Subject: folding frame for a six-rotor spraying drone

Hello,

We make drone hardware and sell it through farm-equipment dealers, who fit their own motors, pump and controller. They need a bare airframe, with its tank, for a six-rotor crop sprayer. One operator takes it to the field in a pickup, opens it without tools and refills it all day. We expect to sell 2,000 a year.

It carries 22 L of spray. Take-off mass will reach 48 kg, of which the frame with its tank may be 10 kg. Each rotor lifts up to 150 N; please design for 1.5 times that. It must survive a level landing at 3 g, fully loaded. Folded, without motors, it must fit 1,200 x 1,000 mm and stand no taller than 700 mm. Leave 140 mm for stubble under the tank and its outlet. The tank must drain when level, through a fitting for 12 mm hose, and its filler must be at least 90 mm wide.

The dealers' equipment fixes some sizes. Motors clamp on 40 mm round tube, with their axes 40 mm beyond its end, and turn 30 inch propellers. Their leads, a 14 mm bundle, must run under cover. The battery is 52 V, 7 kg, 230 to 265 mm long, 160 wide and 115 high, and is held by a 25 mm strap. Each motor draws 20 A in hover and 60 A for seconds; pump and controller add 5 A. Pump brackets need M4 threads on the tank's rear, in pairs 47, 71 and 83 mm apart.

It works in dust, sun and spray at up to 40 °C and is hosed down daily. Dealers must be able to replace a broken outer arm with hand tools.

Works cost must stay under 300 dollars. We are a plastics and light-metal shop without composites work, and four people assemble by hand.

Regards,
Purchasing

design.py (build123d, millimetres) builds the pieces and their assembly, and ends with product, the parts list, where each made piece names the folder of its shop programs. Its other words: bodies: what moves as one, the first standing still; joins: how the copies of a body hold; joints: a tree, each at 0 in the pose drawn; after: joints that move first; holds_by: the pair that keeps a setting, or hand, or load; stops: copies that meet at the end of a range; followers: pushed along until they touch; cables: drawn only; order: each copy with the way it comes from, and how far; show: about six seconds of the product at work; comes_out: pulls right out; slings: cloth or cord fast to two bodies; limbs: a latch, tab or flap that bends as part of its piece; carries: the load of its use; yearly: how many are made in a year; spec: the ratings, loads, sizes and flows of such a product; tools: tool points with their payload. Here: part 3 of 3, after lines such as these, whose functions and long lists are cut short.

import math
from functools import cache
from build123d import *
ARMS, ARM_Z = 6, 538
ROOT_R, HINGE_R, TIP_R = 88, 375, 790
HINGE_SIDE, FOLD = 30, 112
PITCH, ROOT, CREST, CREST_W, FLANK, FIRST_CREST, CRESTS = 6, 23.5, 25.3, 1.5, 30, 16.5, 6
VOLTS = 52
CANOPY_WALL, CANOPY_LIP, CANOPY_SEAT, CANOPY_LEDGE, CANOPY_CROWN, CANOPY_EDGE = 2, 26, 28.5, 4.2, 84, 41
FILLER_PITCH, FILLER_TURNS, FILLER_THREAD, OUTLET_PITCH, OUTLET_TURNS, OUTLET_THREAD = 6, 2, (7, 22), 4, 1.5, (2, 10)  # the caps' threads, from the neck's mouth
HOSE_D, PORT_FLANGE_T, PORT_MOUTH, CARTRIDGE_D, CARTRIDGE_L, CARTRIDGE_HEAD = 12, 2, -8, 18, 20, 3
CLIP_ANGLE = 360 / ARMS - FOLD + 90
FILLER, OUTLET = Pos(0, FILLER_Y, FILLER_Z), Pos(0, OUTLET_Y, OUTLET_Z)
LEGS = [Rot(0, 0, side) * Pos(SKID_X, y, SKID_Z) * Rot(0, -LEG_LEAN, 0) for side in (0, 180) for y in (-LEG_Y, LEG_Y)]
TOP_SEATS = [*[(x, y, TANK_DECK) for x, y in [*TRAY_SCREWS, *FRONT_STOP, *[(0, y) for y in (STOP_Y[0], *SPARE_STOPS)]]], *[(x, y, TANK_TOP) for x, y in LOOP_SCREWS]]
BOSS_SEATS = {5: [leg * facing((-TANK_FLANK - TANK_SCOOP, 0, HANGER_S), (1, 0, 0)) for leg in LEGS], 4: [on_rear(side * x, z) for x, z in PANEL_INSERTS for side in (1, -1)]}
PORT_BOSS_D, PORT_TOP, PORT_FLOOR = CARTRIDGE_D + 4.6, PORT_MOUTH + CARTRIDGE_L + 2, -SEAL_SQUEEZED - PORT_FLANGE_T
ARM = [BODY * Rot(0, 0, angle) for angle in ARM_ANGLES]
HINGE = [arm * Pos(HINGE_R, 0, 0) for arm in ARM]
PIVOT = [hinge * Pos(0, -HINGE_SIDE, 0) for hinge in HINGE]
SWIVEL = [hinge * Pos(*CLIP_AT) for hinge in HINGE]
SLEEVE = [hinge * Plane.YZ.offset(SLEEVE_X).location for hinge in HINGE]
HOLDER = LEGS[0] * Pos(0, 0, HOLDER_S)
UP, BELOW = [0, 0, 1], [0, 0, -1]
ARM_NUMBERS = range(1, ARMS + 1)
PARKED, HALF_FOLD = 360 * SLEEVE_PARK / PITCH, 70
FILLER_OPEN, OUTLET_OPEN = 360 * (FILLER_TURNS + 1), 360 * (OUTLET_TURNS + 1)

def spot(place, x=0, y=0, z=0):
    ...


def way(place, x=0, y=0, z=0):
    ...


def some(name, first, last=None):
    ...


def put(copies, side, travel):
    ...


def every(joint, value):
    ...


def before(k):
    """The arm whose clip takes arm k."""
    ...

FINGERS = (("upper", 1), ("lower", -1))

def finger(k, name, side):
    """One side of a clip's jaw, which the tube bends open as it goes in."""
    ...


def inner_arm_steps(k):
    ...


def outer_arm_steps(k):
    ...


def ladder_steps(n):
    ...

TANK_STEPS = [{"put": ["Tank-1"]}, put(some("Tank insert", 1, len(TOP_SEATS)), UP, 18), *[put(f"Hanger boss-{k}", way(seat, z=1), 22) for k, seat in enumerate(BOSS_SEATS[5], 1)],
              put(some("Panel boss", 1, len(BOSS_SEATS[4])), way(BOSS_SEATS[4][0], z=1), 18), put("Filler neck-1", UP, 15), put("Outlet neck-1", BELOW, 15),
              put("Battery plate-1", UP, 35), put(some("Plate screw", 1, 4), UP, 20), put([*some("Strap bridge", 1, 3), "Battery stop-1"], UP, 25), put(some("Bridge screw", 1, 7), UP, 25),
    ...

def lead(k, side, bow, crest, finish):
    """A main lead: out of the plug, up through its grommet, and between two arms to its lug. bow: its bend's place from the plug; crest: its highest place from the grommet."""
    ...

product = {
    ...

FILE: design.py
    "bodies": {
        "frame": ["Body shell-1"],
        **{f"arm {k}": [f"Hinge leaf-{k}", f"Outer tube-{k}", *some("Leaf pin", 2 * k - 1, 2 * k), *some("Pivot bush", 2 * k - 1, 2 * k)] for k in ARM_NUMBERS},
        **{f"sleeve {k}": [f"Lock sleeve-{k}", f"Sleeve ring-{k}"] for k in ARM_NUMBERS},
        **{f"clip {k}": [f"Clip-{k}", *some("Clip ring", 2 * k - 1, 2 * k)] for k in ARM_NUMBERS},
        "filler cap": ["Filler cap-1", "Filler seal-1", "Vent-1"],
        "outlet cap": ["Outlet cap-1", "Outlet seal-1", "Outlet port-1", "Outlet cartridge-1", "Outlet plug-1"],
    },
    "joins": [
        *[[insert, "Body shell-1", "press"] for insert in some("Board insert", 1, ARMS)],
        ["Canopy gasket-1", "Body shell-1", "glue"],
        ["Bottom plate-1", "Body shell-1", "glue"],  # bedded in polyurethane sealant, which shuts the floor's holes
        *[join for k in ARM_NUMBERS for join in (
            [f"Port collar-{k}", f"Inner arm-{k}", "press"], [f"Arm bung-{k}", f"Inner arm-{k}", "press"], [f"Arm liner-{k}", f"Inner arm-{k}", "glue"],
            [f"Root socket-{k}", f"Inner arm-{k}", "glue"], [f"Root key-{k}", f"Root socket-{k}", "press"], [f"Liner key-{k}", f"Arm liner-{k}", "press"],
            [f"Outer tube-{k}", f"Hinge leaf-{k}", "glue"], [f"Pivot cap-{k}", f"Pivot screw-{k}", "glue"],
            *[[copy, f"{seat}-{k}", how] for name, seat, how in (("Leaf pin", "Hinge leaf", "glue"), ("Pivot bush", "Hinge leaf", "press"), ("Root dowel", "Root socket", "press"))
              for copy in some(name, 2 * k - 1, 2 * k)])],
        *[join for k in range(1, 5) for join in ([f"Leg socket-{k}", f"Leg-{k}", "clamp"], [f"Rung clamp-{k}", f"Leg-{k}", "clamp"], [f"Foot-{k}", f"Skid-{(k + 1) // 2}", "press"])],
        *[[insert, "Tank-1", "press"] for insert in some("Tank insert", 1, len(TOP_SEATS))],
        *[[copy, "Tank-1", "weld"] for copy in ("Filler neck-1", "Outlet neck-1", *some("Hanger boss", 1, 4), *some("Panel boss", 1, len(BOSS_SEATS[4])))],
        *[[terminal, "Power board-1", "solder"] for terminal in some("Board terminal", 1, 2)],
        ["Plug saddle-1", "Leg-1", "clamp"], ["Vent-1", "Filler cap-1", "press"], ["Filler seal-1", "Filler cap-1", "press"], ["Outlet seal-1", "Outlet cap-1", "press"],
        ["Drain valve-1", "Body shell-1", "press"], ["Outlet cartridge-1", "Outlet port-1", "press"], ["Outlet plug-1", "Outlet cartridge-1", "press"], ["Tether-1", "Filler neck-1", "press"],
    ],
    "joints": [
        # An arm folds once its sleeve is parked and the neighbour, whose clip takes it, has swung out of its way.
        # Straight, its sleeve holds it; folded, that clip does
        *[{"name": f"fold {k}", "type": "hinge", "on": "frame", "moves": f"arm {k}", "at": spot(PIVOT[k - 1]), "axis": BELOW, "range": [0, FOLD],
           "after": {f"lock {k}": PARKED, f"lock {before(k)}": PARKED, f"fold {before(k)}": HALF_FOLD, f"swivel {before(k)}": CLIP_ANGLE}, "holds_by": [f"Lock sleeve-{k}", f"Hinge base-{k}"]} for k in ARM_NUMBERS],
        # A sleeve leaves its thread after about six turns, and is then slid along the tube without turning
        *[{"name": f"lock {k}", "type": "screw", "on": f"arm {k}", "moves": f"sleeve {k}", "at": spot(SLEEVE[k - 1]), "axis": way(HINGE[k - 1], x=1), "pitch": PITCH, "range": [0, PARKED],
           "comes_out": True, "holds_by": [f"Sleeve ring-{k}", f"Outer tube-{k}"]} for k in ARM_NUMBERS],
        *[{"name": f"swivel {k}", "type": "hinge", "on": "frame", "moves": f"clip {k}", "at": spot(SWIVEL[k - 1]), "axis": UP, "range": [0, CLIP_ANGLE],
           "holds_by": [f"Clip ring-{2 * k}", f"Hinge base-{k}"]} for k in ARM_NUMBERS],
        {"name": "filler", "type": "screw", "on": "frame", "moves": "filler cap", "at": spot(FILLER), "axis": UP, "pitch": FILLER_PITCH, "range": [0, FILLER_OPEN],
         "comes_out": True, "holds_by": ["Filler seal-1", "Filler neck-1"]},
        {"name": "outlet", "type": "screw", "on": "frame", "moves": "outlet cap", "at": spot(OUTLET), "axis": BELOW, "pitch": OUTLET_PITCH, "range": [0, OUTLET_OPEN],
         "comes_out": True, "holds_by": ["Outlet seal-1", "Outlet neck-1"]},
    ],
    "stops": [stop for k in ARM_NUMBERS for stop in ({"joint": f"fold {k}", "at": 0, "between": [f"Outer tube-{k}", f"Hinge base-{k}"]},
                                                     {"joint": f"fold {k}", "at": FOLD, "between": [f"Outer tube-{k}", f"Clip-{before(k)}"]},
                                                     *[{"joint": f"swivel {k}", "at": end, "between": [f"Clip-{k}", f"Hinge base-{k}"]} for end in (0, CLIP_ANGLE)])],
    "slings": [["Tether-1", "frame", "filler cap"]],
    "limbs": [finger(k, name, side) for k in ARM_NUMBERS for name, side in FINGERS],
    "followers": [{"joint": f"{name} finger {before(k)}", "between": [f"{name} finger {before(k)}", f"Outer tube-{k}"], "toward": -1} for k in ARM_NUMBERS for name, side in FINGERS],
    # One rail: 51.8 V (58.8 V full) from the buyer's 14-cell pack, which has its own protection; 125 A in hover, and 365 A for seconds with all rotors at their peak thrust of 150 N.
    # It runs through the power plug (200 A, 400 A for 10 s) and two 16 mm2 silicone leads (17 W/m in hover; 10 s at the peak warm them by 27 K) to two screw terminals on the power board.
    # The board feeds six XT60 sockets (20 A each in hover, 60 A peak; an 80 A fuse cuts off a shorted drive) for the buyer's motors, whose leads go through the arms,
    # and two XT30 sockets (fused at 5 A) for flight controller and pump; the leads of pump and sensors go out through the two blind grommets.
    # The frame has no motor, sensor or stop button of its own: pulling the power plug cuts everything.
    "cables": [lead(0, 1, (-12, 21, 23), (-27, -6, 29), "red rubber"), lead(1, -1, (-1, 30, 28), (-27, -9, 42), "black rubber")],
    "order": [
        {"put": ["Body shell-1"]}, put(some("Board insert", 1, ARMS), UP, 60), put("Bottom plate-1", UP, 60), put([*some("Grommet", 1, 2), *some("Blind grommet", 1, 2), "Drain valve-1"], UP, 60),
        put(some("Lead tie", 1, 2), UP, 60), put(some("Leg socket", 1, 4), BELOW, 20), put(some("Flange bolt", 1, 16), BELOW, 20), put(some("Flange nut", 1, 16), UP, 55),
        {"group": "board", "steps": [{"put": ["Power board-1"]}, put(some("Board terminal", 1, 2), UP, 15)]},
        put(some("Board spacer", 1, ARMS), UP, 55), put("@board", UP, 50), put(some("Board screw", 1, ARMS), UP, 55), put(some("Lead lug", 1, 2), UP, 40), put(some("Terminal screw", 1, 2), UP, 40),
        *[step for k in ARM_NUMBERS for step in inner_arm_steps(k)],
        {"group": "top", "steps": [{"put": ["Top plate-1"]}, put([*some("Canopy pillar", 1, 8), *some("Deck pillar", 1, 4)], UP, 10), put(some("Pillar screw", 1, 12), BELOW, 10)]}, put("@top", UP, 20),
        put(some("Top screw", 1, 6 * ARMS), UP, 15),
        *[step for k in ARM_NUMBERS for step in outer_arm_steps(k)], *ladder_steps(1), *ladder_steps(2),
        {"group": "tank", "steps": TANK_STEPS}, put("@tank", BELOW, 450), *[put(f"Tank bolt-{k}", way(leg, x=1), 55) for k, leg in enumerate(LEGS, 1)],
        put("Plug saddle-1", way(HOLDER, x=-1), 25), put("Power plug-1", way(HOLDER, x=1), 20), put("Plug holder-1", way(HOLDER, x=1), 30), put(some("Holder screw", 1, 4), way(HOLDER, x=1), 35),
        put("Deck-1", UP, 20), put(some("Deck screw", 1, 4), UP, 10), put("Canopy gasket-1", UP, 25), put("Canopy-1", UP, 55), put(some("Canopy washer", 1, 8), UP, 20), put(some("Canopy screw", 1, 8), UP, 20),
    ],
    "show": [
        {"move": {**every("lock", PARKED), **every("swivel", CLIP_ANGLE)}, "seconds": 1}, {"move": every("fold", FOLD), "seconds": 1.8},
        {"move": {"filler": FILLER_OPEN}, "seconds": 0.7}, {"move": {"filler": 0}, "seconds": 0.5},
        {"move": every("fold", 0), "seconds": 1.5}, {"move": {**every("lock", 0), **every("swivel", 0)}, "seconds": 1},
    ],
    "tools": [{"on": "Tank-1", "at": [0, 8, 278], "payload_kg": 22}],  # the liquid, at its centre
    "carries": [{"on": ["Tank-1"], "newtons": 216}, {"on": ["Battery plate-1"], "newtons": 70}],
    "spec": {
        "grams": 9600,
        "size": [2 * TIP_R, None, ARM_Z + CANOPY_CROWN], "volts": VOLTS,
        "loads": [{"on": "Outer tube-1", "newtons": 225, "way": UP, "at": spot(ARM[0], x=TIP_R)}],  # 1.5 times a rotor's peak thrust
        "flows": [{"of": "water", "bar": 0.03, "in": spot(FILLER, z=-5), "out": spot(OUTLET, z=PORT_TOP - 1), "bore": HOSE_D - 3}],  # the buyer's tube, 12 x 9, takes the blanking plug's place in the cartridge
    },
}
